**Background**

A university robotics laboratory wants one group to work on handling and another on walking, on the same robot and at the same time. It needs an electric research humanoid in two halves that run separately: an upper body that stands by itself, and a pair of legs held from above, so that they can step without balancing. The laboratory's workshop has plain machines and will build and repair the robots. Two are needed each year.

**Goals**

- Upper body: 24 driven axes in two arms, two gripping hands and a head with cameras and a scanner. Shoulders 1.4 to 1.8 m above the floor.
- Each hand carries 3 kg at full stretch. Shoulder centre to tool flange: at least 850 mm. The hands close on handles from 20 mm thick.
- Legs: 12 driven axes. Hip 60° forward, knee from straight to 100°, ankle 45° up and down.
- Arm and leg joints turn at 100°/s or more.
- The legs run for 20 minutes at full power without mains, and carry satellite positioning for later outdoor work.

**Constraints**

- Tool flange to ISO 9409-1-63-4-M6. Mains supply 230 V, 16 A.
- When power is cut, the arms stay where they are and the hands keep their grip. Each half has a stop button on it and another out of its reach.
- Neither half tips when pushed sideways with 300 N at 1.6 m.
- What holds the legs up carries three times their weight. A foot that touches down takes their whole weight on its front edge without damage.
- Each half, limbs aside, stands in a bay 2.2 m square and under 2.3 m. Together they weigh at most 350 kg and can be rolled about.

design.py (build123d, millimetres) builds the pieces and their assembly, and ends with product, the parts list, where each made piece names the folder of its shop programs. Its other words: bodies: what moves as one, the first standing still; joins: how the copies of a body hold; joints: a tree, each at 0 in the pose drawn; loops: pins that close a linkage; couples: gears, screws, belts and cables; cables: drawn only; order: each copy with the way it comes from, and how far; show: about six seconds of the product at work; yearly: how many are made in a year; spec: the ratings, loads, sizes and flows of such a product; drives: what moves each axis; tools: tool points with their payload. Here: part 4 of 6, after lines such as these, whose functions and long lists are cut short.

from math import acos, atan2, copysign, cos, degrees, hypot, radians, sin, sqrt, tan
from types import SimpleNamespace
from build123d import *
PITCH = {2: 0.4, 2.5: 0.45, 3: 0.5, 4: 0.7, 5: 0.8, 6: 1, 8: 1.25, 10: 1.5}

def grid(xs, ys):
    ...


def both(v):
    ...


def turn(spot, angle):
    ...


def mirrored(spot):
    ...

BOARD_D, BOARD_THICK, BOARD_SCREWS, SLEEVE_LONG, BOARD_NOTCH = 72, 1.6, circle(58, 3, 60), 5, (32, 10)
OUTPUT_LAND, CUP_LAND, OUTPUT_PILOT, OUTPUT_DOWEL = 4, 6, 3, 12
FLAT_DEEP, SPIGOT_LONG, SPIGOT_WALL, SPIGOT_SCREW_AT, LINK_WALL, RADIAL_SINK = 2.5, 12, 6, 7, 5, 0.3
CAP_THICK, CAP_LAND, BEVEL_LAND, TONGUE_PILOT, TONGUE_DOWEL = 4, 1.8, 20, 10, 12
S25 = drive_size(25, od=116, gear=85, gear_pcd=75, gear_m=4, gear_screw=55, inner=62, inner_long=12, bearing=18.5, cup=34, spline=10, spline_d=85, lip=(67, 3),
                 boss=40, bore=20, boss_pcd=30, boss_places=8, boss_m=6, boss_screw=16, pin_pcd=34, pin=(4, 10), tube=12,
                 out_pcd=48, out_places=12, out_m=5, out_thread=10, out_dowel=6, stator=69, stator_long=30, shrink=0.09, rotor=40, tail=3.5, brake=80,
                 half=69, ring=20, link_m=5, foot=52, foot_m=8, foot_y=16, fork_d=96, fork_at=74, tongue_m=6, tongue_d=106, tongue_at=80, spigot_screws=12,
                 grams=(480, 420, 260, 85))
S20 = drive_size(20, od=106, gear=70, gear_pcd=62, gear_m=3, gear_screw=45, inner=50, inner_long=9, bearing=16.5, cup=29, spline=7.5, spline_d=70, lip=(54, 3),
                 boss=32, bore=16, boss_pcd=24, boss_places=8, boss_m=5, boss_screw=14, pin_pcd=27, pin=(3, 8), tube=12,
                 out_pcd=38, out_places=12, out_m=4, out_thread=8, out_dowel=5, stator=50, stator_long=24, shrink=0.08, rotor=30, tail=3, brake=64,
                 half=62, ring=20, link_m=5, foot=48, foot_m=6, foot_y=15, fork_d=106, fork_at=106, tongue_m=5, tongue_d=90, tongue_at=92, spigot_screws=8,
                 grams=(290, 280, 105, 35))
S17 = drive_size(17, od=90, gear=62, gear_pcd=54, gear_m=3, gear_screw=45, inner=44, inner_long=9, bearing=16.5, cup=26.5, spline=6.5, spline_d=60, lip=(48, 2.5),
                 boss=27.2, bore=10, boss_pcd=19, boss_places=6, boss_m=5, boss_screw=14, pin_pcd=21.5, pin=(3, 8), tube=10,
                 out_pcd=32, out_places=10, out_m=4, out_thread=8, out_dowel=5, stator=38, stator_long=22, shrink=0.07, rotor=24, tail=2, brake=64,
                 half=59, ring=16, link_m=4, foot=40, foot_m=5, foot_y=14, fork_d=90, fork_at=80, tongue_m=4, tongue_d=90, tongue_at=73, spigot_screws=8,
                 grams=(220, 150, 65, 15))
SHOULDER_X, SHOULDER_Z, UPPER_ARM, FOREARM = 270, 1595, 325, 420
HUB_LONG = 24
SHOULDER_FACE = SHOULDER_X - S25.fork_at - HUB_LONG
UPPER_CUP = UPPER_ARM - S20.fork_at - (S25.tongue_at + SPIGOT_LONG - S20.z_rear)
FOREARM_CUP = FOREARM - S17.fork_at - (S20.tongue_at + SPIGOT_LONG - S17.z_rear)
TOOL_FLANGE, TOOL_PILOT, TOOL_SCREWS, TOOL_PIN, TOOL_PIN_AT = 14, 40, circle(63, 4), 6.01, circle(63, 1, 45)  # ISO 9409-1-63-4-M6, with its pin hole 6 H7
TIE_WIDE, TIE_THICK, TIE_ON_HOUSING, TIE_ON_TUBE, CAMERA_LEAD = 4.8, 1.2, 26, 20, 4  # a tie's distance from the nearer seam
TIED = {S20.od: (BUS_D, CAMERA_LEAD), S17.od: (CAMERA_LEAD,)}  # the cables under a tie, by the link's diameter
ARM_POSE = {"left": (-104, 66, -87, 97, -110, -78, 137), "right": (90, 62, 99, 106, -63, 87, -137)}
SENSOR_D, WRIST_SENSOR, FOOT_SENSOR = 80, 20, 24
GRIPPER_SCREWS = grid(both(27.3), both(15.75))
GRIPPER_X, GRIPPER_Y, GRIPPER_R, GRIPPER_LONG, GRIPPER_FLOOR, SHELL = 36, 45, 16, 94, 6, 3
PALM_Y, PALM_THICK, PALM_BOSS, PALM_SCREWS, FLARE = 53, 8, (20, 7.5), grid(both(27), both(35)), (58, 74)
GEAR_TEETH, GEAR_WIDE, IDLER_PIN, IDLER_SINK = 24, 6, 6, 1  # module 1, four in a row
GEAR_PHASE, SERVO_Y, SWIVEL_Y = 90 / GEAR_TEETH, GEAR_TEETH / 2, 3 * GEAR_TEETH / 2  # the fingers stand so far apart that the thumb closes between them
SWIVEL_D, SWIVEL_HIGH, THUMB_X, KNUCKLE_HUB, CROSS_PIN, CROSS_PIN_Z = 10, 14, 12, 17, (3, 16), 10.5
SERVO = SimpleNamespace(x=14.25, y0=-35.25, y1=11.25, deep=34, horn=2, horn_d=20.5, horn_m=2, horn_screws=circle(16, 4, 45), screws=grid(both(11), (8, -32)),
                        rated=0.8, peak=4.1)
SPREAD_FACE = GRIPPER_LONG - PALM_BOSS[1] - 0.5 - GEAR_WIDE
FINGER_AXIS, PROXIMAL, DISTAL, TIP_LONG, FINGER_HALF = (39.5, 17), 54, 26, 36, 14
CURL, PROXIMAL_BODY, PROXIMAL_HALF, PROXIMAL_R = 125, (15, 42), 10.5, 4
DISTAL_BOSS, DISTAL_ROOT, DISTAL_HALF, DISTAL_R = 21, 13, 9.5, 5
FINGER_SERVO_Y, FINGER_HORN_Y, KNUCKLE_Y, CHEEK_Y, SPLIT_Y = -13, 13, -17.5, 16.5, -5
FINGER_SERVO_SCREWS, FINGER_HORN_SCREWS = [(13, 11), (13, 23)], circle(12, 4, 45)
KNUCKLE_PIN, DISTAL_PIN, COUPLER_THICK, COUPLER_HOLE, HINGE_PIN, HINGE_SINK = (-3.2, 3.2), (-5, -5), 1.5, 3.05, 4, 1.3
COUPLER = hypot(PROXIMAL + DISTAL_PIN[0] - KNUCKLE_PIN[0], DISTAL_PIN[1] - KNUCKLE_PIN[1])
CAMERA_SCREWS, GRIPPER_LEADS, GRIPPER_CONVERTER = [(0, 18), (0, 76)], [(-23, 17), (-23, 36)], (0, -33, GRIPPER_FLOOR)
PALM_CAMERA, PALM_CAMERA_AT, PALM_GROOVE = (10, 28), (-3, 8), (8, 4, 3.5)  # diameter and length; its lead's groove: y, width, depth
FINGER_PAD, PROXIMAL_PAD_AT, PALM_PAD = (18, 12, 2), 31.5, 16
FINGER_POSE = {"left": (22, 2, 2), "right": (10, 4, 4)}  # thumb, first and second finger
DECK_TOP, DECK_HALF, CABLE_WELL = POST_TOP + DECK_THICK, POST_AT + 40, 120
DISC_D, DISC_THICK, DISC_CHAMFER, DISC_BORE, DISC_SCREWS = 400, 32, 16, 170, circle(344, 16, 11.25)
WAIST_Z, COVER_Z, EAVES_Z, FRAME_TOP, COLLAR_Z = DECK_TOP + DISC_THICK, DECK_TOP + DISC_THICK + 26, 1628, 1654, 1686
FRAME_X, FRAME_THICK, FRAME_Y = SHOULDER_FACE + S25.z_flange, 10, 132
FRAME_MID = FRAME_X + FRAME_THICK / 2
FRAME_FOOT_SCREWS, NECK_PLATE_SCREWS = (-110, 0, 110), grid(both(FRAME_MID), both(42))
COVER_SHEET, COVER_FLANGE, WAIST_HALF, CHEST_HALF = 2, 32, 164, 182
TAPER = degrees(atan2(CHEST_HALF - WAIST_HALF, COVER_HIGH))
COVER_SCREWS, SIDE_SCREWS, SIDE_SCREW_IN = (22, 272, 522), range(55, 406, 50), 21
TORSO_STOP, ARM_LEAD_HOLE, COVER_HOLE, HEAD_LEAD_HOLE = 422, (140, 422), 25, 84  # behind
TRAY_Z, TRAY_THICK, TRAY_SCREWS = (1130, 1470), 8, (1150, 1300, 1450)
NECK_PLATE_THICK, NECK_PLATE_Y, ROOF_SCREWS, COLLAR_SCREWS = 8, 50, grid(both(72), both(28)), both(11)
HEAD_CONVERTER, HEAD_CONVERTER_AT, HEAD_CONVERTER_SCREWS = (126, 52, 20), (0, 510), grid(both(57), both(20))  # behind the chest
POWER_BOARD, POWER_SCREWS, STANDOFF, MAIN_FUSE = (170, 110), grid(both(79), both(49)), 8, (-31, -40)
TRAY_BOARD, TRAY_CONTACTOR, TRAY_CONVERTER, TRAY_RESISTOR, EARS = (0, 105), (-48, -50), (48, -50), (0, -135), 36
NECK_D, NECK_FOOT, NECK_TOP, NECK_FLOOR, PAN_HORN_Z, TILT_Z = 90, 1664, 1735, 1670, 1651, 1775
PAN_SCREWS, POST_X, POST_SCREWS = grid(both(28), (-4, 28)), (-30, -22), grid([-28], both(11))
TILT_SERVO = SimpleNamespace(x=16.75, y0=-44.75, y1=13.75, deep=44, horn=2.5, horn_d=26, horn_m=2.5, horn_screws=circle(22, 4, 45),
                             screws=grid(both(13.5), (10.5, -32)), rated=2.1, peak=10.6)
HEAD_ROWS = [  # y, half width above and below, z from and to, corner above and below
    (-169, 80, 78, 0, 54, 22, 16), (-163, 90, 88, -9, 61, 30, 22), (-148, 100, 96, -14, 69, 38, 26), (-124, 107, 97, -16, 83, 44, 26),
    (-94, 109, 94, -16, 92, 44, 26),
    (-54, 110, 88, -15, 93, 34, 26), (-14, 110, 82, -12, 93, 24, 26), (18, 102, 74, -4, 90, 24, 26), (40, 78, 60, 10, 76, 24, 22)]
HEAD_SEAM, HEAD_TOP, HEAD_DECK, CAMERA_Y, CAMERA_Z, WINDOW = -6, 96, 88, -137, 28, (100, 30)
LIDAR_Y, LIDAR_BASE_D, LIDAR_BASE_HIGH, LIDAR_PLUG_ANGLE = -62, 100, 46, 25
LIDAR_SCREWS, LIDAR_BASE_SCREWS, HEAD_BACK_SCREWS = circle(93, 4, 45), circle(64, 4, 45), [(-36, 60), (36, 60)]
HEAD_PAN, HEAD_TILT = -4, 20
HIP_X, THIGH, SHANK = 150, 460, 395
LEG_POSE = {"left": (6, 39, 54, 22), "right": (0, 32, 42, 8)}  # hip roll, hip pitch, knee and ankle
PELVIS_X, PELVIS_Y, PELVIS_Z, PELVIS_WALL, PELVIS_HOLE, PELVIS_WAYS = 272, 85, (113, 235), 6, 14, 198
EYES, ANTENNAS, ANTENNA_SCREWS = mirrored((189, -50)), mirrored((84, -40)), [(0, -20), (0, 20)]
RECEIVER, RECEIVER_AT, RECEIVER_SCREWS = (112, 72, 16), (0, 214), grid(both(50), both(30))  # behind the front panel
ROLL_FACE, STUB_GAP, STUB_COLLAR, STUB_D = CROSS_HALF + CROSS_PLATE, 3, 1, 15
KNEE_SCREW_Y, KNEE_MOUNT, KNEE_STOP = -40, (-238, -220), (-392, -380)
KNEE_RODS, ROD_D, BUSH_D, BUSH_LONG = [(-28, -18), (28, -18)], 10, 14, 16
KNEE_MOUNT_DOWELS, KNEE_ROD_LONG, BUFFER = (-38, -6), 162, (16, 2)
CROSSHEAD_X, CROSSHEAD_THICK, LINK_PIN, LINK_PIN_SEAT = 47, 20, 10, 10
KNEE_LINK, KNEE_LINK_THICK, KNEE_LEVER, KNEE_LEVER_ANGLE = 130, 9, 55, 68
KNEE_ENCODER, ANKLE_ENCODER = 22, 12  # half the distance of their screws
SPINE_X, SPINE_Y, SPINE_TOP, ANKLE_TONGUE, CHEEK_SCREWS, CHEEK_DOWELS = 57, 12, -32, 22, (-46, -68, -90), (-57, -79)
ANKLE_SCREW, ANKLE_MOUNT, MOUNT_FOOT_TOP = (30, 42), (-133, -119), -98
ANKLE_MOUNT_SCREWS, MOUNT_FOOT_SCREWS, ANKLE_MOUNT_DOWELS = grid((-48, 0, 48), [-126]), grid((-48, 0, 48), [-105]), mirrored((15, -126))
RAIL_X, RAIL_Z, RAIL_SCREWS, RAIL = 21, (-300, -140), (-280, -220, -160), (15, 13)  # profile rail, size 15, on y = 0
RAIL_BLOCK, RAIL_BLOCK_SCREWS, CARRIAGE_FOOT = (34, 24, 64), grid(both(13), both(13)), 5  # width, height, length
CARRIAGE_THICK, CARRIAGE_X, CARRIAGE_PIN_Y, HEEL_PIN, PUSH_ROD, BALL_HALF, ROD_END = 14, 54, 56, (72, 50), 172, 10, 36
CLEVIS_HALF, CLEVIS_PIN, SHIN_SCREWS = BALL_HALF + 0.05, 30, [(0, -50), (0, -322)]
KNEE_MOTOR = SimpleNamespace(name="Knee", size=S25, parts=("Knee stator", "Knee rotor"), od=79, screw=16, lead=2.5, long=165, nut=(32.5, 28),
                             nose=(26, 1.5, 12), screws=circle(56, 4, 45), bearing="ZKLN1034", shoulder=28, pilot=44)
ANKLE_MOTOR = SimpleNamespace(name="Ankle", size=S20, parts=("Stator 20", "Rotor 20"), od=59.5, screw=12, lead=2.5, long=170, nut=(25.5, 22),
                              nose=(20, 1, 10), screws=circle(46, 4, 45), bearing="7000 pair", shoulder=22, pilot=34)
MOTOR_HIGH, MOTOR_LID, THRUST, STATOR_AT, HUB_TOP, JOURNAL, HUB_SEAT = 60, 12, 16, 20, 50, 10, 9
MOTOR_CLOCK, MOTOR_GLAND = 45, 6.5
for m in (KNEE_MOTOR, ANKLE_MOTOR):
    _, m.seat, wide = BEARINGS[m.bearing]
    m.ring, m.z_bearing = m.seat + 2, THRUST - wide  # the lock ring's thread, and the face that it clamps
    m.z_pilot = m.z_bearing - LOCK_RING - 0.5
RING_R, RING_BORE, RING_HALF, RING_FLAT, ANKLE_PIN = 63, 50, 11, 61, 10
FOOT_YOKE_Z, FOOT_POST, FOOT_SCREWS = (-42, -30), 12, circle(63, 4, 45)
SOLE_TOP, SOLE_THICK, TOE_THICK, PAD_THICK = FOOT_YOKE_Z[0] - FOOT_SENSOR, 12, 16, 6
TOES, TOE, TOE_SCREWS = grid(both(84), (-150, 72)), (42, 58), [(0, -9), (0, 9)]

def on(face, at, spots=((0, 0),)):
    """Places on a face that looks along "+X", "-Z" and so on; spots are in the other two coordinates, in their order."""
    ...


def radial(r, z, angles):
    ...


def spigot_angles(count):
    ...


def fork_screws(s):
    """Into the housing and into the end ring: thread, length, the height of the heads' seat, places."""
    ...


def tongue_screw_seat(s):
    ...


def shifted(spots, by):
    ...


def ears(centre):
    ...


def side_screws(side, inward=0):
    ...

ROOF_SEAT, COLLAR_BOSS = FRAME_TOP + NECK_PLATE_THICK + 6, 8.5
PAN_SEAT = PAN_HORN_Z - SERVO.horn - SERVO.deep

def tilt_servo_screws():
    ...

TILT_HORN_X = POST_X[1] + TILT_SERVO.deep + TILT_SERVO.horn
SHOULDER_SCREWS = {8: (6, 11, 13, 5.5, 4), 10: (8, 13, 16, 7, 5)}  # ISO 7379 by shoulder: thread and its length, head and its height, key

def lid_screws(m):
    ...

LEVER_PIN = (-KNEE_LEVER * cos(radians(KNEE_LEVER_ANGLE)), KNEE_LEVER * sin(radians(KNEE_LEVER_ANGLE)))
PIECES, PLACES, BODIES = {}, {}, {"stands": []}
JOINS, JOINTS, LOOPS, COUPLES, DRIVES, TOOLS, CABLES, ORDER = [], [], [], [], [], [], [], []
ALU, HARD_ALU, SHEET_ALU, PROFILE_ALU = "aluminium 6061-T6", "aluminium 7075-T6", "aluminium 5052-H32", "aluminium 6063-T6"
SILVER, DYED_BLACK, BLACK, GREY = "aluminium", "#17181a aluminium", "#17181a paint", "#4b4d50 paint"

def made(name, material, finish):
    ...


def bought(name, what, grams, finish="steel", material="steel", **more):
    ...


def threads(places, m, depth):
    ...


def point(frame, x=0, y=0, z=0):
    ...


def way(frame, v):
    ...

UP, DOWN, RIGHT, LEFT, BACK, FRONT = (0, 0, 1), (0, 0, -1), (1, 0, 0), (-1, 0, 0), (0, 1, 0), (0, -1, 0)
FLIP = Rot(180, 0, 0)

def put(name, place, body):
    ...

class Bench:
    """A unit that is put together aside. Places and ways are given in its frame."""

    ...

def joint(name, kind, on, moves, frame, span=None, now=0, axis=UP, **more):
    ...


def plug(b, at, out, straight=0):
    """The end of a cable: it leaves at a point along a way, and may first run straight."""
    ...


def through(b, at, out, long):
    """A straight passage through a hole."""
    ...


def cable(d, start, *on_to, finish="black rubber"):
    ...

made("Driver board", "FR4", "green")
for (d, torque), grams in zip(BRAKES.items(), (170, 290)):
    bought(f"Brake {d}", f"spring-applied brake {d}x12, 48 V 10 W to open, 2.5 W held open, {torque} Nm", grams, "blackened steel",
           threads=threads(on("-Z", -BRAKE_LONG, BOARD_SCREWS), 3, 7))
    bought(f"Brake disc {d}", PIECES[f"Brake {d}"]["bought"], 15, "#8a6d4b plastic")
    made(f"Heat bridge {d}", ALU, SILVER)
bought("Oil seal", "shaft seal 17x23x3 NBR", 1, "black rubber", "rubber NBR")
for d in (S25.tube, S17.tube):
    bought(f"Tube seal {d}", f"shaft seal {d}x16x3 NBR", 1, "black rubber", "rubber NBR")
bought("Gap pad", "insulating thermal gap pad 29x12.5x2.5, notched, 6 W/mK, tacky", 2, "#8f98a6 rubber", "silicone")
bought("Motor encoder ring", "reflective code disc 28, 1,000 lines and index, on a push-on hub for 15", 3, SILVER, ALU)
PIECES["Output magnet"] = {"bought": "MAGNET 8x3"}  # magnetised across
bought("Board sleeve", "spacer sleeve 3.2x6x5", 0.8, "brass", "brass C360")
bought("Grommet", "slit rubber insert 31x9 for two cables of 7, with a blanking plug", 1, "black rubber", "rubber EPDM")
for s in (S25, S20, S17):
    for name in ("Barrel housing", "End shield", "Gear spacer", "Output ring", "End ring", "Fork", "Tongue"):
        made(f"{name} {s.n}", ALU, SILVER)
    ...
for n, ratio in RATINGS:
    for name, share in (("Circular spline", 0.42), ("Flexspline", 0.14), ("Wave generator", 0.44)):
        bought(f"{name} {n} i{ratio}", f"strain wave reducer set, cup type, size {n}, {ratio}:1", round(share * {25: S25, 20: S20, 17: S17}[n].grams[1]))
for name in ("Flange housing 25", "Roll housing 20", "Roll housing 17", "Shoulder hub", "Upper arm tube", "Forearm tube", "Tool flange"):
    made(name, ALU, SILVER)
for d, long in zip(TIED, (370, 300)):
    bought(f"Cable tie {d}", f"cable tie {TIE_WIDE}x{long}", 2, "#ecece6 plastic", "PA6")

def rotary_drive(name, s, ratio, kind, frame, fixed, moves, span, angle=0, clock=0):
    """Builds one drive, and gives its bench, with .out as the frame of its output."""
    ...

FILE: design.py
def bolt_output(b, d, land=OUTPUT_LAND):
    """Screws of class 12.9, as in the flexspline. Their friction alone holds 252, 125 and 84 N m, more than the peaks; the dowels take a hard stop."""
    b.at(d.out, d.moves).screws(f"M{d.size.out_m}x{land + d.size.out_thread}", on("+Z", land, d.size.out_screws))


def close_drive(b, s, face=None):
    face = face or b.frame * Pos(0, 0, s.z_rear) * FLIP * Rot(0, 0, 180)
    b.at(face).fit(f"Drive cap {s.n}", UP, 15)
    b.at(face).screws("M2.5x8", on("+Z", CAP_LAND, s.cap_screws))


def barrel(name, s, ratio, centre, fixed, moves, span, angle):
    """A pitch joint. centre: z along the link that it ends, x along the barrel. Gives its bench, with .link as the next link's frame."""
    b = rotary_drive(name, s, ratio, "barrel", centre * Rot(0, -90, 0) * Pos(0, 0, -s.z_middle), fixed, moves, span, angle)
    ring = b.at(b.out, moves).fit(f"Output ring {s.n}", UP, 85)
    bolt_output(b, b)
    support = b.bearing("6803", moves, UP, 15, Pos(0, 0, s.floor + 1))
    end = b.fit(f"End ring {s.n}", UP, 60)
    JOINS.extend([[support[0], end, "press"], [support[1], ring, "press"]])
    f = b.at(centre * FLIP)
    f.fit(f"Fork {s.n}", UP, 20)
    for m, long, z, spots in fork_screws(s):
        f.screws(f"M{m}x{long}", on("+Z", z, spots), 85)
    b.link = b.out * Pos(0, 0, s.z_middle) * Rot(0, 90, 0)
    t = b.at(b.link, moves)
    t.dowels(s.link_m, TONGUE_DOWEL, on("+Z", s.flat - TONGUE_DOWEL / 2, s.tongue_dowels), ring)
    t.fit(f"Tongue {s.n}", UP, 20)
    t.screws(f"M{s.tongue_m}x{4 * s.link_m}", on("+Z", tongue_screw_seat(s), s.tongue_screws), 60)
    close_drive(b, s, b.frame * Pos(0, 0, s.z_middle + s.half))
    close_drive(b, s)
    return b


def roll(name, s, ratio, cup, start, fixed, moves, angle):
    """A roll joint in line with its link, on the spigot that begins at start."""
    b = rotary_drive(name, s, ratio, "roll", start * Pos(0, 0, SPIGOT_LONG - s.z_rear), fixed, moves, (-180, 180), angle, 180 * (s is S17))
    b.cup = b.at(b.out, moves).fit(cup, UP, 70)
    bolt_output(b, b, CUP_LAND)
    return b


def spigot_screws(b, frame, body, r, z, count, long=12):
    b.at(frame, body).screws(f"countersunk M4x{long}", radial(r - RADIAL_SINK, z, spigot_angles(count)))


def cable_tie(b, link, d):
    """Gives the passage of each cable under it."""
    tie = put(f"Cable tie {d}", b.frame, b.body)
    b.steps.append({"put": [tie], "in_place": "tied"})
    JOINS.append([tie, link, "tie"])
    return {size: through(b, (d / 2 + size / 2, sum(TIED[d][:k]) + size / 2 - sum(TIED[d]) / 2, 0), UP, TIE_WIDE) for k, size in enumerate(TIED[d])}


def arm(side, hub):
    """From the shoulder's barrel to the tool flange; hub is the drive in the torso."""
    q, n = ARM_POSE[side], lambda text: f"{side} {text}"
    b = Bench(n("arm"), hub.out, hub.moves)
    drives, before, b.ties = [hub], hub, []
    for k, (pitch, s, ratio, span, link, twist, t, t_ratio, cup, long, next_link) in enumerate((
            ("shoulder 2", S25, 160, 110, "upper arm top", "shoulder 3", S20, 160, "Upper arm tube", HUB_LONG, "upper arm"),
            ("elbow", S20, 160, 125, "forearm top", "forearm roll", S17, 120, "Forearm tube", UPPER_CUP, "forearm"),
            ("wrist pitch", S17, 120, 110, "wrist", "wrist roll", S17, 120, "Tool flange", FOREARM_CUP, "hand"))):
        p = barrel(n(pitch), s, ratio, before.out * Pos(0, 0, long + s.fork_at), before.moves, n(link), both(span), q[2 * k + 1])
        b.at(before.out).take(p, UP if k else None, 25)
        if k:
            spigot_screws(b, before.out, before.moves, s.fork_d / 2, long - SPIGOT_SCREW_AT, s.spigot_screws)
            b.ties.append((before.out * Pos(0, 0, long - TIE_ON_TUBE), before.moves, before.cup, s.fork_d))
        before = roll(n(twist), t, t_ratio, cup, p.link * Pos(0, 0, s.tongue_at), n(link), n(next_link), q[2 * k + 2])
        b.at(p.link).take(before, UP, 25)
        spigot_screws(b, p.link, n(link), t.r, s.tongue_at + SPIGOT_SCREW_AT, s.spigot_screws, 16)
        drives += [p, before]
        b.ties.append((p.link * Pos(0, 0, s.tongue_at + TIE_ON_HOUSING), n(link), before.housing, t.od))
    b.drives = drives
    return b


# ======================================================================= GRIPPERS, PUT TOGETHER

made("Gripper body", "PA12", "black plastic")
for name in ("Palm", "Knuckle", "Proximal segment", "Distal segment"):
    made(name, ALU, DYED_BLACK)
made("Fingertip", "rubber NBR", "#eee8d8 rubber")
for name in ("Finger pad", "Palm pad"):
    made(name, "rubber NR", "black rubber")
made("Finger coupler", "stainless steel 304", "stainless steel")
for name in ("Spread drive gear", "Spread idler gear", "Swivel gear"):
    made(name, "steel C45", "steel")
bought("Wrist sensor", "six-axis force and torque sensor 80x20, 500 N, 12 V", 260, SILVER, ALU, threads=threads(on("+Z", WRIST_SENSOR, GRIPPER_SCREWS), 4, 8))
for name, s, grams in (("Servo", SERVO, 76), ("Tilt servo", TILT_SERVO, 159)):
    what = f"geared servo {2 * s.x:g}x{s.y1 - s.y0:g}x{s.deep}, 12 V, {s.rated} Nm rated, {s.peak} Nm stall, 12-bit absolute encoder"
    bought(f"{name} case", what, grams, "black plastic", "PA6-GF30", threads=threads(on("-Z", -s.horn - s.deep, s.screws), 2.5, 5))
    bought(f"{name} horn", what, 6, SILVER, ALU, threads=threads(on("+Z", 0, s.horn_screws), s.horn_m, 5))
bought("Finger servo case", "worm-geared servo 40x20x26, self-locking, 12 V, 1 Nm rated, 3 Nm stall at 1.2 A, 12-bit absolute encoder", 55, BLACK, ALU,
       threads=threads(on("-Y", FINGER_SERVO_Y, FINGER_SERVO_SCREWS), 2, 5))
bought("Finger servo horn", PIECES["Finger servo case"]["bought"], 2, BLACK, ALU, threads=threads(on("+Y", FINGER_HORN_Y, FINGER_HORN_SCREWS), 2, 5))
bought("Gripper converter", "potted converter 48 V to 12 V 5 A with CAN to servo bus gateway", 35, "black plastic", "ABS")
bought("Gripper camera", "camera unit 46x30x12 for a remote head, 5 V", 30, SILVER, ALU)
bought("Palm camera", "camera head 10x28 with a lead, 90 degrees", 5, BLACK, ALU)
bought("Short headed pin", "round-head grooved pin ISO 8746 3x6", 0.5)
bought("Long headed pin", "headed pin ISO 2341 A 4x30", 3.1)
bought("Idler pin", "headed pin ISO 2341 A 6x16", 4.7)
bought("Knuckle pin", "slotted spring pin ISO 8752 3x16", 0.6)

def finger_linkage(curl):
    """The angles of the coupler and of the distal segment, from the knuckle."""
    hinge, arm = turn((PROXIMAL, 0), curl), hypot(*DISTAL_PIN)
    dx, dz = hinge[0] - KNUCKLE_PIN[0], hinge[1] - KNUCKLE_PIN[1]
    coupler = degrees(atan2(dz, dx) - acos((COUPLER**2 + dx**2 + dz**2 - arm**2) / (2 * COUPLER * hypot(dx, dz))))
    end = turn((COUPLER, 0), coupler)
    return coupler, degrees(atan2(end[1] - dz, end[0] - dx) - atan2(DISTAL_PIN[1], DISTAL_PIN[0]))


def finger(name, frame, base, curl):
    b, (x, z), (coupler, distal) = Bench(name, frame, base), FINGER_AXIS, finger_linkage(curl)
    knuckle = b.knuckle = b.fit("Knuckle")
    b.fit("Palm pad", UP, 10, Pos(0, 0, z + 10), glue=knuckle)
    first = frame * Pos(x, 0, z) * Rot(0, -curl, 0)
    servo = [put("Finger servo case", frame, base), put("Finger servo horn", first, name + " proximal")]
    b.step(servo, BACK, 35)
    b.screws("M2x6", on("-Y", KNUCKLE_Y + 2, FINGER_SERVO_SCREWS))
    p = b.at(first, name + " proximal")
    proximal = p.fit("Proximal segment", BACK, 40)
    p.fit("Finger pad", UP, 10, Pos(PROXIMAL_PAD_AT, 0, PROXIMAL_HALF), glue=proximal)
    p.screws("M2x6", on("+Y", CHEEK_Y - 1.5, FINGER_HORN_SCREWS))
    d = b.at(first * Pos(PROXIMAL, 0, 0) * Rot(0, curl - distal, 0), name + " distal")
    last = d.fit("Distal segment", FRONT, 40)
    d.fit("Fingertip", RIGHT, 35, Pos(DISTAL, 0, 0), glue=last)
    d.fit("Finger pad", UP, 10, Pos((DISTAL_ROOT + DISTAL) / 2, 0, DISTAL_HALF) * Rot(0, 0, 90), glue=last)
    d.fit("Long headed pin", FRONT, 35, on("-Y", KNUCKLE_Y + HINGE_SINK - 0.2)[0], name + " proximal", glue=proximal)  # retaining compound
    pin = frame * Pos(x + KNUCKLE_PIN[0], 0, z + KNUCKLE_PIN[1])
    b.at(pin, name + " coupler").fit("Finger coupler", FRONT, 10, Rot(0, -coupler, 0) * Pos(0, KNUCKLE_Y - 0.1, 0) * Rot(90, 0, 0))
    b.at(pin).fit("Short headed pin", FRONT, 10, on("-Y", KNUCKLE_Y - COUPLER_THICK - 0.2)[0], press=knuckle)
    d.fit("Short headed pin", FRONT, 10, on("-Y", KNUCKLE_Y - COUPLER_THICK - 0.2, [DISTAL_PIN])[0], press=last)
    joint(name, "hinge", base, name + " proximal", first * Pos(0, 10, 0), (0, CURL), curl, FRONT)
    joint(name + " tip", "hinge", name + " proximal", name + " distal", d.frame, axis=FRONT)
    joint(name + " coupler", "hinge", base, name + " coupler", pin * Pos(0, KNUCKLE_Y - 1, 0), axis=FRONT)
    LOOPS.append({"between": [name + " coupler", name + " distal"], "at": point(d.frame, DISTAL_PIN[0], KNUCKLE_Y - 1, DISTAL_PIN[1]),
                  "axis": way(frame, FRONT)})
    DRIVES.append({"joint": name, "by": servo, "rated": 1, "peak": 3, "speed": 60, "brake": False})  # the worm keeps the grip without current
    return b


def gripper(side, a):
    """a: the arm's bench, at the face of the wrist sensor."""
    n, hand, frame = lambda text: f"{side} {text}", a.body, a.frame
    b = Bench(n("gripper"), frame, hand)
    body = b.fit("Gripper body")
    b.fit("Gripper converter", UP, 100, Pos(GRIPPER_CONVERTER), glue=body)
    servo = b.pair(["Servo case", "Servo horn"], n("spread gear"), UP, 60, Pos(0, SERVO_Y, SPREAD_FACE))
    b.screws("M2.5x10", on("-Z", SPREAD_FACE - SERVO.horn - SERVO.deep - 6, shifted(SERVO.screws, (0, SERVO_Y))), 60)
    gears = {"spread": b.fit("Spread drive gear", UP, 30, Pos(0, SERVO_Y, SPREAD_FACE), n("spread gear"))}
    b.at(body=n("spread gear")).screws("M2x10", on("+Z", SPREAD_FACE + GEAR_WIDE, shifted(SERVO.horn_screws, (0, SERVO_Y))))
    b.fit("Gripper camera", RIGHT, 10, Pos(GRIPPER_X, 0, 0))
    b.screws("tapping 2.9x9.5", on("+X", GRIPPER_X + 2.5, CAMERA_SCREWS))
    a.take(b, UP, 15)
    a.screws("M4x12", on("+Z", GRIPPER_FLOOR, GRIPPER_SCREWS), 105)

    face = frame * Pos(0, 0, GRIPPER_LONG + PALM_THICK)
    p = Bench(n("palm"), frame, hand)
    palm = p.at(face).fit("Palm")
    for which, y in (("first", SWIVEL_Y), ("second", -SWIVEL_Y)):  # a bush stands out at both ends, and takes the thrust of gear and knuckle
        p.at(face).fit("Guide bush", UP, 20, Pos(0, y, 0.2 - BUSH_LONG), press=palm)
        gears[f"{which} swivel"] = p.fit("Swivel gear", DOWN, 40, Pos(0, y, SPREAD_FACE), n(f"{which} knuckle"))
    gears["spread idler"] = p.fit("Spread idler gear", DOWN, 15, Pos(0, -SERVO_Y, SPREAD_FACE), n("spread idler"))
    p.fit("Idler pin", DOWN, 25, on("-Z", SPREAD_FACE + IDLER_SINK - 0.05, [(0, -SERVO_Y)])[0], glue=palm)
    a.take(p, UP, 30)
    a.at(face).fit("Palm camera", UP, 15, Pos(*PALM_CAMERA_AT, -PALM_GROOVE[2]), glue=palm)
    a.at(face).screws("tapping 2.9x13", on("+Z", -3, PALM_SCREWS))
    a.fingers = [finger(n(name), face * at, base, curl) for (name, base, at), curl in zip(finger_seats(side), FINGER_POSE[side])]
    for f, outside in zip(a.fingers, (BACK, FRONT, BACK)):
        a.take(f, UP, 20)
        a.at(f.frame, f.body).fit("Knuckle pin", outside, 20, on("+Y", 0, [(0, CROSS_PIN_Z)])[0], press=f.knuckle)

    # The servo's gear turns the first swivel, and through the idler the second, the other way round
    joint(n("spread"), "hinge", hand, n("spread gear"), frame * Pos(0, SERVO_Y, SPREAD_FACE - 3), (0, 90))
    for name, moves, y, z, driver in (("first swivel", "first knuckle", SWIVEL_Y, GRIPPER_LONG, "spread"),
                                      ("spread idler", "spread idler", -SERVO_Y, SPREAD_FACE + 4, "spread"),
                                      ("second swivel", "second knuckle", -SWIVEL_Y, GRIPPER_LONG, "spread idler")):
        joint(n(name), "hinge", hand, n(moves), frame * Pos(0, y, z))
        COUPLES.append({"follows": n(name), "drive": n(driver), "ratio": -1, "between": [gears[name], gears[driver]]})
    DRIVES.append({"joint": n("spread"), "by": servo, "rated": SERVO.rated, "peak": SERVO.peak, "speed": 120, "brake": False})
    # The hand wraps any handle from 17 mm up: each of the three distal pads presses it on the palm pads with 18 N at rated torque, and 55 N at stall.
    # Spread to 90 degrees, the two fingers meet nose to nose, and pinch with 14 and 42 N
    TOOLS.append({"on": body, "at": point(face, 0, 0, 50), "payload_kg": 3})
    return a


def finger_seats(side):
    return [("thumb", f"{side} hand", Pos(THUMB_X, 0)), ("first finger", f"{side} first knuckle", Pos(0, SWIVEL_Y) * Rot(0, 0, 180)),
            ("second finger", f"{side} second knuckle", Pos(0, -SWIVEL_Y) * Rot(0, 0, 180))]


# ======================================================================= TORSO AND HEAD, PUT TOGETHER

for name in ("Base disc", "Torso frame", "Torso tray", "Neck plate", "Pan bracket", "Neck", "Neck post", "Lidar base"):
    made(name, ALU, SILVER)
for name in ("Front cover", "Rear cover"):
    made(name, SHEET_ALU, GREY)
made("Side panel", SHEET_ALU, SILVER)
for name in ("Shoulder cover", "Head shell", "Head back"):
    made(name, "PA12", "#454446 plastic")
made("Head frame", "PA12", "black plastic")
made("Face window", "acrylic", "#0c0c14 plastic")
made("Power board", "FR4", "green")
PIECES["Clinch nut"] = {"bought": "CLINCH M3"}
PIECES["Tilt pin"] = {"bought": "ISO2338 6x14"}
bought("Board standoff", "spacer sleeve 3.2x6x8", 1.3, "brass", "brass C360")
bought("Contactor", "contactor 48 V coil, 100 A, with precharge relay", 300, "black plastic", "PA6-GF30")
bought("Converter", "converter 48 V to 24 V 6 A and 5 V 3 A", 220, SILVER, ALU)
bought("Head converter", "fused converter 48 V to 12 V 8 A with CAN to servo bus gateway", 160, SILVER, ALU,
       threads=threads(on("-Z", 0, HEAD_CONVERTER_SCREWS), 3, 8))
bought("Stop station", "emergency stop in a box, two break contacts", 190, "#e6c010 plastic", "PC")
bought("Stop station knob", PIECES["Stop station"]["bought"], 20, "#c0281e plastic", "PC")
bought("Braking resistor", "braking resistor 10 ohm 100 W with chopper", 110, "#b9963c paint", ALU)
for name, what, grams, finish in (("Stop button", "emergency stop button 22 mm, two break contacts", 45, "#c0281e plastic"),
                                  ("Main switch", "battery isolator 22 mm, 60 V 63 A", 90, "black plastic"),
                                  ("Charging socket", "socket 22 mm with cap and 10 A fuse, two poles", 30, "black plastic"),
                                  ("Data socket", "shielded RJ45 feed-through 22 mm, Cat 6", 25, "black plastic")):
    bought(name, what, grams, finish, "PA6", threads=[{"male": True, "d": 22, "pitch": 1, "from": [0, 0, 0], "to": [0, 0, -16]}])
for name, hole, panel in (("Cover grommet", COVER_HOLE, COVER_SHEET), ("Pelvis grommet", PELVIS_HOLE, PELVIS_WALL)):
    bought(name, f"grommet for a hole of {hole} in a panel of {panel}", 1, "black rubber", "rubber EPDM")
bought("Ring nut", "ring nut M22x1", 2, "black plastic", "PA6", threads=[{"male": False, "d": 22, "pitch": 1, "from": [0, 0, 0], "to": [0, 0, 5]}])
bought("Depth camera", "depth camera 90x25x25, 5 V", 72, SILVER, ALU, threads=threads(on("+Y", 0, [(x, 0) for x in both(14)]), 3, 6))
bought("Lidar", "scanning lidar 85x80, 24 V 18 W", 440, SILVER, ALU)
bought("Lidar window", PIECES["Lidar"]["bought"], 14, "#0c0c14 plastic", "PC")


def power_units(b, units):
    """On a tray whose face is z = 0 of the bench."""
    for name, at in units.items():
        if name == "board":
            for spot in shifted(POWER_SCREWS, at):
                b.fit("Board standoff", UP, 10, Pos(*spot))
            b.fit("Power board", UP, 10, Pos(*at, STANDOFF))
            b.screws("M3x16", on("+Z", STANDOFF + BOARD_THICK, shifted(POWER_SCREWS, at)))
        else:
            b.fit(name, UP, 10, Pos(*at))
            b.screws("M4x10", on("+Z", 3, ears(at)))


def panel_unit(b, name, panel):
    b.fit(name, UP, 50)
    b.fit("Ring nut", DOWN, 45, Pos(0, 0, -panel - 5))


def head(b):
    """Neck and head go onto the neck plate; b works in the floor's frame."""
    pan = Rot(0, 0, HEAD_PAN)
    n = Bench("neck plate", Location(), "stands")
    plate = n.fit("Neck plate", at=Pos(0, 0, FRAME_TOP))
    bearing = n.bearing("6805", "neck", UP, 15, Pos(0, 0, FRAME_TOP + 1))
    s = Bench("pan servo", Location(), "stands")
    s.fit("Pan bracket")
    pan_servo = [put("Servo case", Location((0, 0, PAN_HORN_Z), (0, 0, 180)), "stands"), put("Servo horn", pan * Pos(0, 0, PAN_HORN_Z), "neck")]
    s.step(pan_servo, UP, 50)
    s.screws("M2.5x10", on("-Z", PAN_SEAT - 6, [(x, -y) for x, y in SERVO.screws]))
    n.take(s, DOWN, 20)
    n.screws("countersunk M4x16", on("+Z", FRAME_TOP + NECK_PLATE_THICK - 0.2, PAN_SCREWS))
    b.take(n, UP, 60)
    b.screws("countersunk M5x16", on("+Z", FRAME_TOP + NECK_PLATE_THICK - 0.2, NECK_PLATE_SCREWS))

    k = Bench("neck", pan, "neck")
    neck = k.fit("Neck")
    post = k.fit("Neck post", UP, 80)
    k.screws("countersunk M4x16", on("-Z", NECK_FOOT + 0.2, POST_SCREWS))
    b.take(k, UP, 25)
    k = b.at(pan, "neck")
    k.screws("M2x20", on("+Z", PAN_HORN_Z + 16, SERVO.horn_screws), 90)
    JOINS.extend([[bearing[0], plate, "press"], [bearing[1], neck, "press"]])
    b.fit("Shoulder cover", UP, 170)
    b.screws("M4x12", on("+Z", ROOF_SEAT, ROOF_SCREWS), 40)
    b.screws("button M3x16", on("-Y", -NECK_PLATE_Y - COLLAR_BOSS, grid(COLLAR_SCREWS, [FRAME_TOP + NECK_PLATE_THICK / 2])))

    tilt, axle = pan * Pos(0, 0, TILT_Z) * Rot(HEAD_TILT, 0, 0), Pos(TILT_HORN_X, 0, 0) * Plane.YZ.location
    tilt_servo = [put("Tilt servo case", pan * Pos(0, 0, TILT_Z) * axle, "neck"), put("Tilt servo horn", tilt * axle, "head")]
    k.step(tilt_servo, UP, 70)
    k.screws("M2.5x8", on("-X", POST_X[0] + 4, tilt_servo_screws()))
    f = Bench("head frame", tilt, "head")
    f.fit("Head frame")
    f.fit("Depth camera", FRONT, 20, Pos(0, CAMERA_Y, CAMERA_Z))
    f.screws("M3x10", on("+Y", CAMERA_Y + 6, [(x, CAMERA_Z) for x in both(14)]))
    h = b.at(tilt, "head")
    h.take(f, UP, 50)
    h.screws("M2.5x10", on("+X", TILT_HORN_X + 6, TILT_SERVO.horn_screws))
    h.fit("Tilt pin", LEFT, 20, on("+X", POST_X[0] - 6.5)[0], "neck", press=post)
    shell = h.fit("Head shell", FRONT, 170)
    h.fit("Face window", FRONT, 10, on("-Y", HEAD_ROWS[0][0] + 1.5, [(0, CAMERA_Z)])[0], glue=shell)
    h.fit("Head back", BACK, 70)
    h.screws("tapping 2.9x13", on("+Y", 18, HEAD_BACK_SCREWS), 40)
    top = h.at(tilt * Pos(0, LIDAR_Y, HEAD_TOP))
    top.fit("Lidar base", UP, 20)
    top.screws("tapping 4.2x22", on("+Z", 4, LIDAR_BASE_SCREWS), 65)
    top.step([put("Lidar", top.frame * Pos(0, 0, LIDAR_BASE_HIGH), "head"), put("Lidar window", top.frame * Pos(0, 0, LIDAR_BASE_HIGH + 24), "head")], UP, 20)
    top.screws("M3x10", on("+Z", LIDAR_BASE_HIGH + 4, LIDAR_SCREWS))
    joint("head pan", "hinge", "stands", "neck", Pos(0, 0, FRAME_TOP + 4), (-90, 90), HEAD_PAN)
    joint("head tilt", "hinge", "neck", "head", tilt, (-30, 45), HEAD_TILT, RIGHT)
    DRIVES.extend({"joint": name, "by": servo, "rated": s.rated, "peak": s.peak, "speed": 90, "brake": False} for name, servo,
                  s in (("head pan", pan_servo, SERVO), ("head tilt", tilt_servo, TILT_SERVO)))
    return k, h


TORSO_TRAY = Location((0, -TRAY_THICK / 2, sum(TRAY_Z) / 2), (90, 0, 0))
TORSO_UNITS = {"board": TRAY_BOARD, "Contactor": TRAY_CONTACTOR, "Converter": TRAY_CONVERTER, "Braking resistor": TRAY_RESISTOR}
SIDES = {"left": 1, "right": -1}


def upper_body(b):
    t = Bench("torso", Location(), "stands")
    t.fit("Base disc", at=Pos(0, 0, DECK_TOP))
    tray = Bench("torso tray", TORSO_TRAY, "stands")
    tray.fit("Torso tray")
    power_units(tray, TORSO_UNITS)
    hubs = {}
    for side, s in SIDES.items():
        d = hubs[side] = rotary_drive(f"{side} shoulder 1", S25, 160, "flange", Pos(s * SHOULDER_FACE, 0, SHOULDER_Z) * Rot(0, s * 90, 0), "stands",
                                      f"{side} shoulder", (-180, 180), ARM_POSE[side][0])
        close_drive(d, S25)
        d.at(Pos(s * FRAME_MID, 0, 0)).fit("Torso frame", (s, 0, 0), 80)
        d.screws("M5x18", on("+Z", S25.z_flange + FRAME_THICK, S25.flange_screws))
        d.at(d.out, d.moves).fit("Shoulder hub", UP, 20)
        bolt_output(d, d, CUP_LAND)
        t.take(d, UP, 20)
        t.screws("M5x30", on("-Z", WAIST_Z - 18, [(s * FRAME_MID, y) for y in FRAME_FOOT_SCREWS]), 50)
    t.take(tray, FRONT, 200)
    for s in both(1):
        t.screws("M4x20", on("+X" if s > 0 else "-X", s * (FRAME_X + FRAME_THICK), [(0, z) for z in TRAY_SCREWS]))
    b.take(t, UP, 20)
    for side in (RIGHT, BACK, LEFT, FRONT):  # brought in sideways under the shoulders
        b.screws("M6x45", on("+Z", WAIST_Z, [at for at in DISC_SCREWS if Vector(at).get_angle(Vector(side)) < 45]), then=[250 * c for c in side])

    covers = {}
    for name, yaw in (("Front cover", 180), ("Rear cover", 0)):
        c = covers[name] = Bench(name.lower(), Rot(0, 0, yaw) * Location((0, FRAME_Y + COVER_SHEET, COVER_Z), (90, 0, 0)), "stands")
        cover = c.fit(name)
        for place in side_screws(1, COVER_SHEET) + side_screws(-1, COVER_SHEET):
            c.at(c.frame * place * FLIP).fit("Clinch nut", UP, 10, press=cover)
        if name == "Front cover":
            c.fit("Head converter", UP, 10, Pos(*HEAD_CONVERTER_AT, COVER_SHEET))
            c.screws("button M3x8", on("-Z", 0, shifted(HEAD_CONVERTER_SCREWS, HEAD_CONVERTER_AT)))
        else:
            panel_unit(c.at(c.frame * on("-Z", 0, [(0, TORSO_STOP)])[0]), "Stop button", COVER_SHEET)
            for place in on("-Z", 0, mirrored(ARM_LEAD_HOLE)):
                c.fit("Cover grommet", DOWN, 15, place, snap=cover)
        b.at(c.frame).take(c, DOWN, 60)
        b.at(c.frame).screws("button M4x10", on("-Z", 0, grid(both(FRAME_MID), COVER_SCREWS)))
    for yaw in (0, 180):
        panel = b.at(Rot(0, 0, yaw) * Pos(WAIST_HALF, 0, COVER_Z) * Rot(0, TAPER, 0) * Plane.YZ.location)
        panel.fit("Side panel", UP, 40)
        panel.screws("button M3x8", on("+Z", COVER_SHEET, grid(both(FRAME_Y + COVER_SHEET - SIDE_SCREW_IN), SIDE_SCREWS)))
    frames = dict(zip(("neck", "head"), head(b)))

    for side, hub in hubs.items():
        a = arm(side, hub)
        flange = a.drives[-1].out * Pos(0, 0, TOOL_FLANGE)
        a.at(flange, f"{side} hand").fit("Wrist sensor", UP, 15)
        a.at(flange, f"{side} hand").screws("M6x16", on("+Z", WRIST_SENSOR - 14, TOOL_SCREWS), 35)
        frames[f"{side} hand"] = gripper(side, a.at(flange * Pos(0, 0, WRIST_SENSOR), f"{side} hand"))
        b.at(hub.out).take(a, UP, 25)
        spigot_screws(b, hub.out, hub.moves, S25.fork_d / 2, HUB_LONG - SPIGOT_SCREW_AT, S25.spigot_screws)
        frames[side], frames[f"{side} ties"] = a.drives, [cable_tie(b.at(frame, body), link, d) for frame, body, link, d in a.ties]
    return frames


# ======================================================================= LEGS, PUT TOGETHER

for name in ("Pelvis plate", "Pelvis lid", "Pelvis face", "Pelvis end", "Box floor", "Box roof", "Knee rod block"):
    made(name, ALU, BLACK)
for name in ("Waist column", "Box side", "Box tray", "Yoke top", "Yoke back", "Yoke cheek", "Cross ring", "Cross back", "Cross front", "Cross bridge",
             "Knee mount", "Knee motor housing", "Ankle motor housing", "Ankle mount", "Ankle carriage", "Toe"):
    made(name, ALU, SILVER)
for name in ("Thigh drive plate", "Thigh idler plate", "Knee crosshead", "Knee link", "Knee cheek", "Shank spine", "Ankle ring", "Foot yoke", "Sole"):
    made(name, HARD_ALU, SILVER)
for name in ("Box front", "Box back"):
    made(name, SHEET_ALU, "#22221c paint")
for name in ("Driver guard", "Hip cap", "Knee cap", "Shin cover"):
    made(name, "PA12", "#141416 plastic")
made("Pelvis rail", PROFILE_ALU, BLACK)
bought("Rail sleeve", "spacer sleeve 4.3x8x5", 1.5, "brass", "brass C360")
made("Thigh cover", "PA12", "#454858 plastic")
for name in ("Stub pin", "Knee pin", "Rotor hub", "Knee lock ring", "Ankle lock ring"):
    made(name, "alloy steel 42CrMo4", "steel")
made("Push rod", "stainless steel 303", "stainless steel")
made("Ankle bush", "phosphor bronze", "bronze")
made("Toe pad", "rubber NR", "black rubber")
bought("Servo driver", "servo driver 48 V, 20 A rated, 40 A peak, CAN", 190, SILVER, ALU)
bought("Inertial unit", "inertial unit, 5 V", 150, "#2c2c30 plastic", ALU)
bought("Battery", "lithium battery 48 V 15 Ah, 60 A, with protection board and thermistor", 4200, "#24406e plastic", "ABS")
bought("Leg computer", "real-time computer 24 V 35 W with five CAN channels and Ethernet", 900, "#303236 paint", ALU)
bought("Satellite receiver", "satellite receiver for two antennas, 5 V", 130, SILVER, ALU, threads=threads(on("-Z", 0, RECEIVER_SCREWS), 3, 8))
bought("Antenna", "satellite antenna 140x82", 260, "black plastic", "ABS", threads=threads(on("-Z", 0, ANTENNA_SCREWS), 4, 7))
bought("Antenna dome", PIECES["Antenna"]["bought"], 110, "#d8dae2 plastic", "ABS")
bought("Lifting eye", "eye bolt DIN 580 M10", 105, "#b02a22 paint", threads=[{"male": True, "d": 10, "pitch": 1.5, "from": [0, 0, 0], "to": [0, 0, -17]}])
PIECES["Eye nut"] = {"bought": "ISO4032 M10"}
PIECES["Screw nut"] = {"bought": "ISO4035 M8"}
PIECES["Lock nut"] = {"bought": "ISO4035 M8"}
PIECES["Yoke dowel"] = {"bought": "ISO2338 6x22"}
PIECES["Cheek dowel"] = {"bought": "ISO2338 8x18"}
PIECES["Encoder magnet"] = {"bought": "MAGNET 6x3"}
PIECES["Pitch pin"] = {"bought": "ISO2338 10x60"}
PIECES["Roll pin"] = {"bought": "ISO2338 10x22"}
for ring in ("inner", "outer"):
    bought(f"Bearing 7000 pair {ring} ring", "angular contact bearing pair 7000 DB, 10x26x16", 12 if ring == "inner" else 28)
    bought(f"Bearing ZKLN1034 {ring} ring", "screw support bearing ZKLN1034-2Z, 10x34x20, two rows at 60 degrees, 13.4 kN dynamic, 18.8 kN static",
           28 if ring == "inner" else 72)
bought("Knee stator", "frameless motor 70x18, 48 V, wound for 6,000 rpm, 1.24 Nm rated at 18 A, with thermistor", S25.grams[2], "copper", "copper")
bought("Knee rotor", PIECES["Knee stator"]["bought"], S25.grams[3], "blackened steel")
bought("Knee guide rod", f"hardened and ground shaft 10 h6 x {KNEE_ROD_LONG}", 99)
bought("Knee buffer", "rubber washer 10x16x2", 0.3, "black rubber", "rubber NBR")
bought("Ankle rail", "profile rail size 15 x 160, tapped from below, with one ball block, 175 Nm static", 205,
       threads=threads(on("-Y", 0, grid([0], RAIL_SCREWS)), 5, 8))
bought("Ankle rail block", PIECES["Ankle rail"]["bought"], 190, threads=threads(on("+Y", RAIL_BLOCK[1], RAIL_BLOCK_SCREWS), 4, 6.5))
bought("Guide bush", "sintered bronze bush 10x14x16", 8, "brass", "sintered bronze")
bought("Cable clamp", "cushioned P-clip 19x15", 12, "black rubber")
bought("Link bush", "bronze bush 10x12x9, bore D8", 2.7, "brass", "phosphor bronze")
for name, d, long, grams in (("Shoulder screw", LINK_PIN, 2 * LINK_PIN_SEAT, 27), ("Clevis screw", 8, CLEVIS_PIN, 19)):
    m, thread = SHOULDER_SCREWS[d][:2]
    bought(name, f"shoulder screw ISO 7379 {d}x{long} M{m}", grams, "blackened steel",
           threads=[{"male": True, "d": m, "pitch": PITCH[m], "from": [0, 0, 0], "to": [0, 0, -thread]}])
bought("Rod end", "rod end 8 mm, M8 female, 19 degrees of tilt", 30, "blackened steel", threads=threads(on("+X", ROD_END), 8, 17))
bought("Rod end ball", PIECES["Rod end"]["bought"], 10)
bought("Knee encoder", "absolute magnetic encoder 52x13, 14 bit, 5 V", 22, "black plastic", "PA6")
bought("Ankle encoder", "absolute magnetic encoder 32x13, 14 bit, 5 V", 7, "black plastic", "PA6")
bought("Foot sensor", "six-axis force and torque sensor 80x24, 3000 N, 24 V", 380, BLACK, ALU,
       threads=threads(on("+Z", FOOT_SENSOR, FOOT_SCREWS) + on("-Z", 0, FOOT_SCREWS), 5, 11))
for m, grams in ((KNEE_MOTOR, (290, 150, 60)), (ANKLE_MOTOR, (180, 75, 35))):
    bought(f"{m.name} ball screw", f"ball screw {m.screw}x{m.lead} with nut, end machined", grams[0],
           threads=[{"male": True, "d": 8, "pitch": 1.25, "from": [0, 0, HUB_TOP + 7], "to": [0, 0, HUB_TOP - 3]}])
    bought(f"{m.name} ball nut", PIECES[f"{m.name} ball screw"]["bought"], grams[1],
           threads=[{"male": True, "d": m.nose[0], "pitch": m.nose[1], "from": [0, 0, 0], "to": [0, 0, -m.nose[2]]}])
    bought(f"{m.name} motor encoder", f"motor encoder cap {m.od:g}, 2,000 counts, 5 V", grams[2], "black plastic", "PA6")


def screw_motor(name, m, frame, fixed, slider, shoulder):
    """A motor on its ball screw, with the nut's shoulder at z = shoulder."""
    s, spins = m.size, name + " screw"
    b = Bench(name + " motor", frame, fixed)
    housing = b.fit(f"{m.name} motor housing")
    stator = b.fit(m.parts[0], UP, 50, Pos(0, 0, STATOR_AT - s.z_web - 1), press=housing)  # the bearing waits until the housing is cold
    bearing = b.bearing(m.bearing, spins, DOWN, 35, Pos(0, 0, m.z_bearing))
    b.fit(f"{m.name} lock ring", DOWN, 15, Pos(0, 0, m.z_bearing))
    screw = b.fit(f"{m.name} ball screw", DOWN, 75, body=spins, press=bearing[1])
    r = Bench(name + " rotor hub", frame, spins)
    hub = r.fit("Rotor hub", press=screw)
    rotor = r.fit(m.parts[1], UP, 40, Pos(0, 0, STATOR_AT - s.z_web - 1), glue=hub)
    b.take(r, UP, 55)
    b.fit("Screw nut", UP, 20, Pos(0, 0, HUB_TOP), spins)
    b.fit("Encoder magnet", UP, 15, Pos(0, 0, HUB_TOP + 7), spins, glue=screw)
    b.fit(f"{m.name} motor encoder", UP, 15, Pos(0, 0, MOTOR_HIGH))
    b.screws("M2x8", on("+Z", MOTOR_HIGH + 4, lid_screws(m)))
    JOINS.append([bearing[0], housing, "press"])
    b.nut = lambda c: c.at(frame, slider).fit(f"{m.name} ball nut", UP, 20, Pos(0, 0, shoulder))
    cable(s.tail, plug(b, (0, (s.stator + s.rotor) / 4, STATOR_AT + s.stator_long), UP), plug(b, (0, (s.stator + s.rotor) / 4, MOTOR_HIGH), DOWN))
    b.screw, b.by, b.motor = screw, [stator, rotor], m
    joint(spins, "hinge", fixed, spins, frame * Pos(0, 0, THRUST / 2))
    return b


def screw_slide(name, b, motor, carriage, span, now, rating):
    """Bolts the motor on its mount, and runs the carriage onto the screw."""
    m = motor.motor
    b.take(motor, UP, m.long + 10)
    b.at(motor.frame).screws("M4x16", on("-Z", -9, m.screws), 30)
    nut = motor.nut(carriage)
    b.take(carriage, DOWN, 170)
    joint(name + " slide", "slide", b.body, carriage.body, carriage.frame, span, now)
    COUPLES.append({"follows": name + " screw", "drive": name + " slide", "ratio": -360 / m.lead, "between": [motor.screw, nut], "unit": True})
    DRIVES.append({"joint": name + " slide", "by": motor.by, "rated": rating[0], "peak": rating[1], "speed": rating[2], "brake": False})


def crosshead_z(knee):
    y, z = turn(LEVER_PIN, knee)
    return z - THIGH + sqrt(KNEE_LINK**2 - (y - KNEE_SCREW_Y) ** 2)


def carriage_z(pitch, roll=0):
    heel = (Rot(-pitch, 0, 0) * Rot(0, roll, 0) * Pos(*HEEL_PIN, 0)).position
    return heel.Z - SHANK + sqrt(PUSH_ROD**2 - (heel.X - CARRIAGE_X - BALL_HALF) ** 2 - (heel.Y - CARRIAGE_PIN_Y) ** 2)


def encoder(b, name, pitch, face, pin_end, pin, pin_body):
    b.at(face, pin_body).fit("Encoder magnet", UP, 15, Pos(0, 0, pin_end), glue=pin)
    b.at(face).fit(name, UP, 15)
    b.at(face).screws("M3x8", on("+Z", 3, mirrored((pitch, 0))))
    return b.at(face * Pos(0, 0, 13))


def stub(b, plate, face, outer_body):
    """A stub pin and its bearing are pressed onto a plate, before that goes into the leg."""
    at = b.at(b.frame * face)
    pin = at.fit("Stub pin", UP, 15, press=plate)
    bearing = at.at(body=outer_body).bearing("6202", b.body, UP, 20, Pos(0, 0, STUB_COLLAR))
    JOINS.append([bearing[1], pin, "press"])
    return pin, bearing

def shank(side, frame, thigh):
    n, (_, _, knee, pitch) = lambda text: f"{side} {text}", LEG_POSE[side]
    ankle, z = frame * Pos(0, 0, -SHANK) * Rot(-pitch, 0, 0), carriage_z(pitch)
    b = Bench(n("shank"), frame, n("shank"))
    spine = b.fit("Shank spine")
    u = Bench(n("ankle drives"), frame, b.body)
    mount = u.fit("Ankle mount")
    u.dowels(6, 18, on("-Y", 10, ANKLE_MOUNT_DOWELS), mount)
    sliders, b.motors = {}, []
    for s, name in ((1, n("ankle a")), (-1, n("ankle b"))):
        c = sliders[s] = Bench(name + " carriage", frame * Pos(0, 0, z), name + " carriage")
        rail = c.frame * Pos(s * RAIL_X, 0, 0)
        c.step([put("Ankle rail", rail * Pos(0, 0, -z), b.body), put("Ankle rail block", rail, c.body)])
        c.fit("Ankle carriage", BACK, 15, Rot(0, 90 - 90 * s, 0))
        c.at(rail).screws("countersunk M4x10", on("+Y", RAIL_BLOCK[1] + CARRIAGE_FOOT - 0.1, RAIL_BLOCK_SCREWS))
        motor = screw_motor(name, ANKLE_MOTOR, frame * Pos(s * ANKLE_SCREW[0], ANKLE_SCREW[1], ANKLE_MOUNT[1]) * Rot(0, 0, MOTOR_CLOCK), b.body, c.body,
                            z + CARRIAGE_THICK / 2 - ANKLE_MOUNT[1])
        b.motors.append(motor)
        screw_slide(name, u, motor, c, (carriage_z(50), carriage_z(-60)), z, (1130, 2470, 230))
    b.take(u, BACK, 20)
    b.screws("M6x25", on("-Y", -SPINE_Y, ANKLE_MOUNT_SCREWS + MOUNT_FOOT_SCREWS))
    b.screws("M5x18", on("-Y", -SPINE_Y, grid(both(RAIL_X), RAIL_SCREWS)))

    head = (thigh * Pos(0, KNEE_SCREW_Y, crosshead_z(knee))).position
    links = Bench(n("knee links"), frame, b.body)
    links.fit("Knee pin", at=on("+X", 0, [LEVER_PIN])[0])
    for s, name in ((1, n("knee link a")), (-1, n("knee link b"))):
        lever = frame * Pos(s * (SPINE_X - 5), *LEVER_PIN)
        k = Bench(name, Plane(lever.position, head - (frame * Pos(0, *LEVER_PIN)).position, way(frame, RIGHT)).location, name)
        link = k.fit("Knee link")
        for x in (0, KNEE_LINK):
            k.fit("Link bush", UP, 15, Pos(x, 0, -KNEE_LINK_THICK / 2), press=link)
        links.take(k, (s, 0, 0), 25)
        joint(name, "hinge", b.body, name, lever, axis=RIGHT)
        LOOPS.append({"between": [name, n("knee crosshead")], "at": point(k.frame, KNEE_LINK), "axis": way(frame, RIGHT)})
    b.stubs, b.bearings = {}, {}
    for s, out in ((1, "+X"), (-1, "-X")):
        c = Bench(n(f"knee cheek {out}"), frame, b.body)
        cheek = c.fit("Knee cheek", at=Pos(s * (SPINE_X + 5), 0, 0))
        b.stubs[s], b.bearings[s] = stub(c, cheek, on(out, s * (SPINE_X + 10))[0], n("thigh"))
        for place in on(out, s * (SPINE_X - 10), [(0, v) for v in CHEEK_DOWELS]):
            b.fit("Cheek dowel", (s, 0, 0), 20, place, press=spine)
        if s < 0:
            b.take(links, LEFT, 15)
        b.take(c, (s, 0, 0), 40)
        b.screws("button M6x20", on(out, s * (SPINE_X + 10), [(0, v) for v in CHEEK_SCREWS]))

    b.fit("Shin cover", FRONT, 90)
    b.screws("M4x12", on("-Y", -SPINE_Y - 4, SHIN_SCREWS), 45)

    f = Bench(n("foot"), ankle, n("foot"))
    f.fit("Sole")
    for toe in TOES:
        shoe = f.fit("Toe", DOWN, 10, Pos(*toe, SOLE_TOP - SOLE_THICK - TOE_THICK))
        f.screws("M5x20", on("-Z", SOLE_TOP - SOLE_THICK - 10, shifted(TOE_SCREWS, toe)))
        f.fit("Toe pad", DOWN, 10, Pos(*toe, SOLE_TOP - SOLE_THICK - TOE_THICK - PAD_THICK), glue=shoe)
    f.fit("Foot sensor", UP, 10, Pos(0, 0, SOLE_TOP))
    f.screws("M5x14", on("-Z", SOLE_TOP - 6, FOOT_SCREWS))
    yoke = f.fit("Foot yoke", UP, 10)
    f.screws("M5x14", on("+Z", FOOT_YOKE_Z[1] - 6, FOOT_SCREWS))
    r = Bench(n("ankle ring"), ankle, n("ankle ring"))
    ring = r.fit("Ankle ring")
    for s, x, y in ((1, "+X", "+Y"), (-1, "-X", "-Y")):
        r.fit("Ankle bush", (s, 0, 0), 50, on(x, s * (ANKLE_TONGUE + 0.3))[0], press=ring)
        f.fit("Ankle bush", (0, s, 0), 20, on(y, s * (RING_FLAT + 0.3))[0], press=yoke)
    f.take(r, UP, 40)
    pins = [f.fit("Roll pin", (0, s, 0), 30, on(y, s * (RING_BORE + 1))[0], r.body, press=ring) for s, y in ((1, "+Y"), (-1, "-Y"))]
    b.roll_encoder = encoder(f, "Ankle encoder", ANKLE_ENCODER, ankle * on("+Y", RING_FLAT + 0.3 + FOOT_POST)[0], -0.3, pins[0], r.body)
    b.take(f, DOWN, 40)
    pins = {s: b.at(ankle).fit("Pitch pin", (s, 0, 0), 70, on(out, 0)[0], press=spine) for s, out in ((1, "+X"), (-1, "-X"))}
    outside = ankle * Rot(0, 0, 90 - 90 * SIDES[side]) * Pos(RING_FLAT, 0, 0) * Plane.YZ.location
    b.pitch_encoder = encoder(b.at(body=r.body), "Ankle encoder", ANKLE_ENCODER, outside, -1, pins[SIDES[side]], b.body)
    joint(n("ankle pitch"), "hinge", b.body, r.body, ankle, (-60, 50), pitch, LEFT)
    joint(n("ankle roll"), "hinge", r.body, f.body, ankle, (-12, 12), 0, BACK)

    for s, c in sliders.items():
        name, out = c.body.replace("carriage", "rod"), "+X" if s > 0 else "-X"
        ends = [c.frame * on(out, s * (CARRIAGE_X + BALL_HALF), [(CARRIAGE_PIN_Y, 0)])[0], ankle * on(out, s * HEEL_PIN[0], [(HEEL_PIN[1], 0)])[0]]
        top, heel = (end.position for end in ends)
        along = (heel - top).normalized()
        k = Bench(name, Plane((top + heel) / 2, along, along.cross(Vector(way(frame, RIGHT)).cross(along))).location, name)
        k.fit("Push rod", at=Rot(0, 90, 0))
        for end, body, flip in zip(ends, (c.body, f.body), (0, 180)):
            k.fit("Lock nut", LEFT if flip == 0 else RIGHT, 25, Rot(0, 0, flip) * on("+X", ROD_END - PUSH_ROD / 2)[0])
            k.step([put("Rod end", k.frame * Rot(0, 0, flip) * Pos(-PUSH_ROD / 2, 0, 0), name), put("Rod end ball", end, body)],
                   LEFT if flip == 0 else RIGHT, 25)
        b.take(k, BACK, 30)
        for end, body in zip(ends, (c.body, f.body)):
            b.at(end, body).fit("Clevis screw", UP, 50, Pos(0, 0, -CLEVIS_PIN / 2))
        joint(name, "ball", c.body, name, Plane(top, z_dir=along).location)
        LOOPS.append({"between": [name, f.body], "type": "ball", "at": point(ends[1]), "axis": way(ankle, RIGHT)})
    b.foot = f
    return b
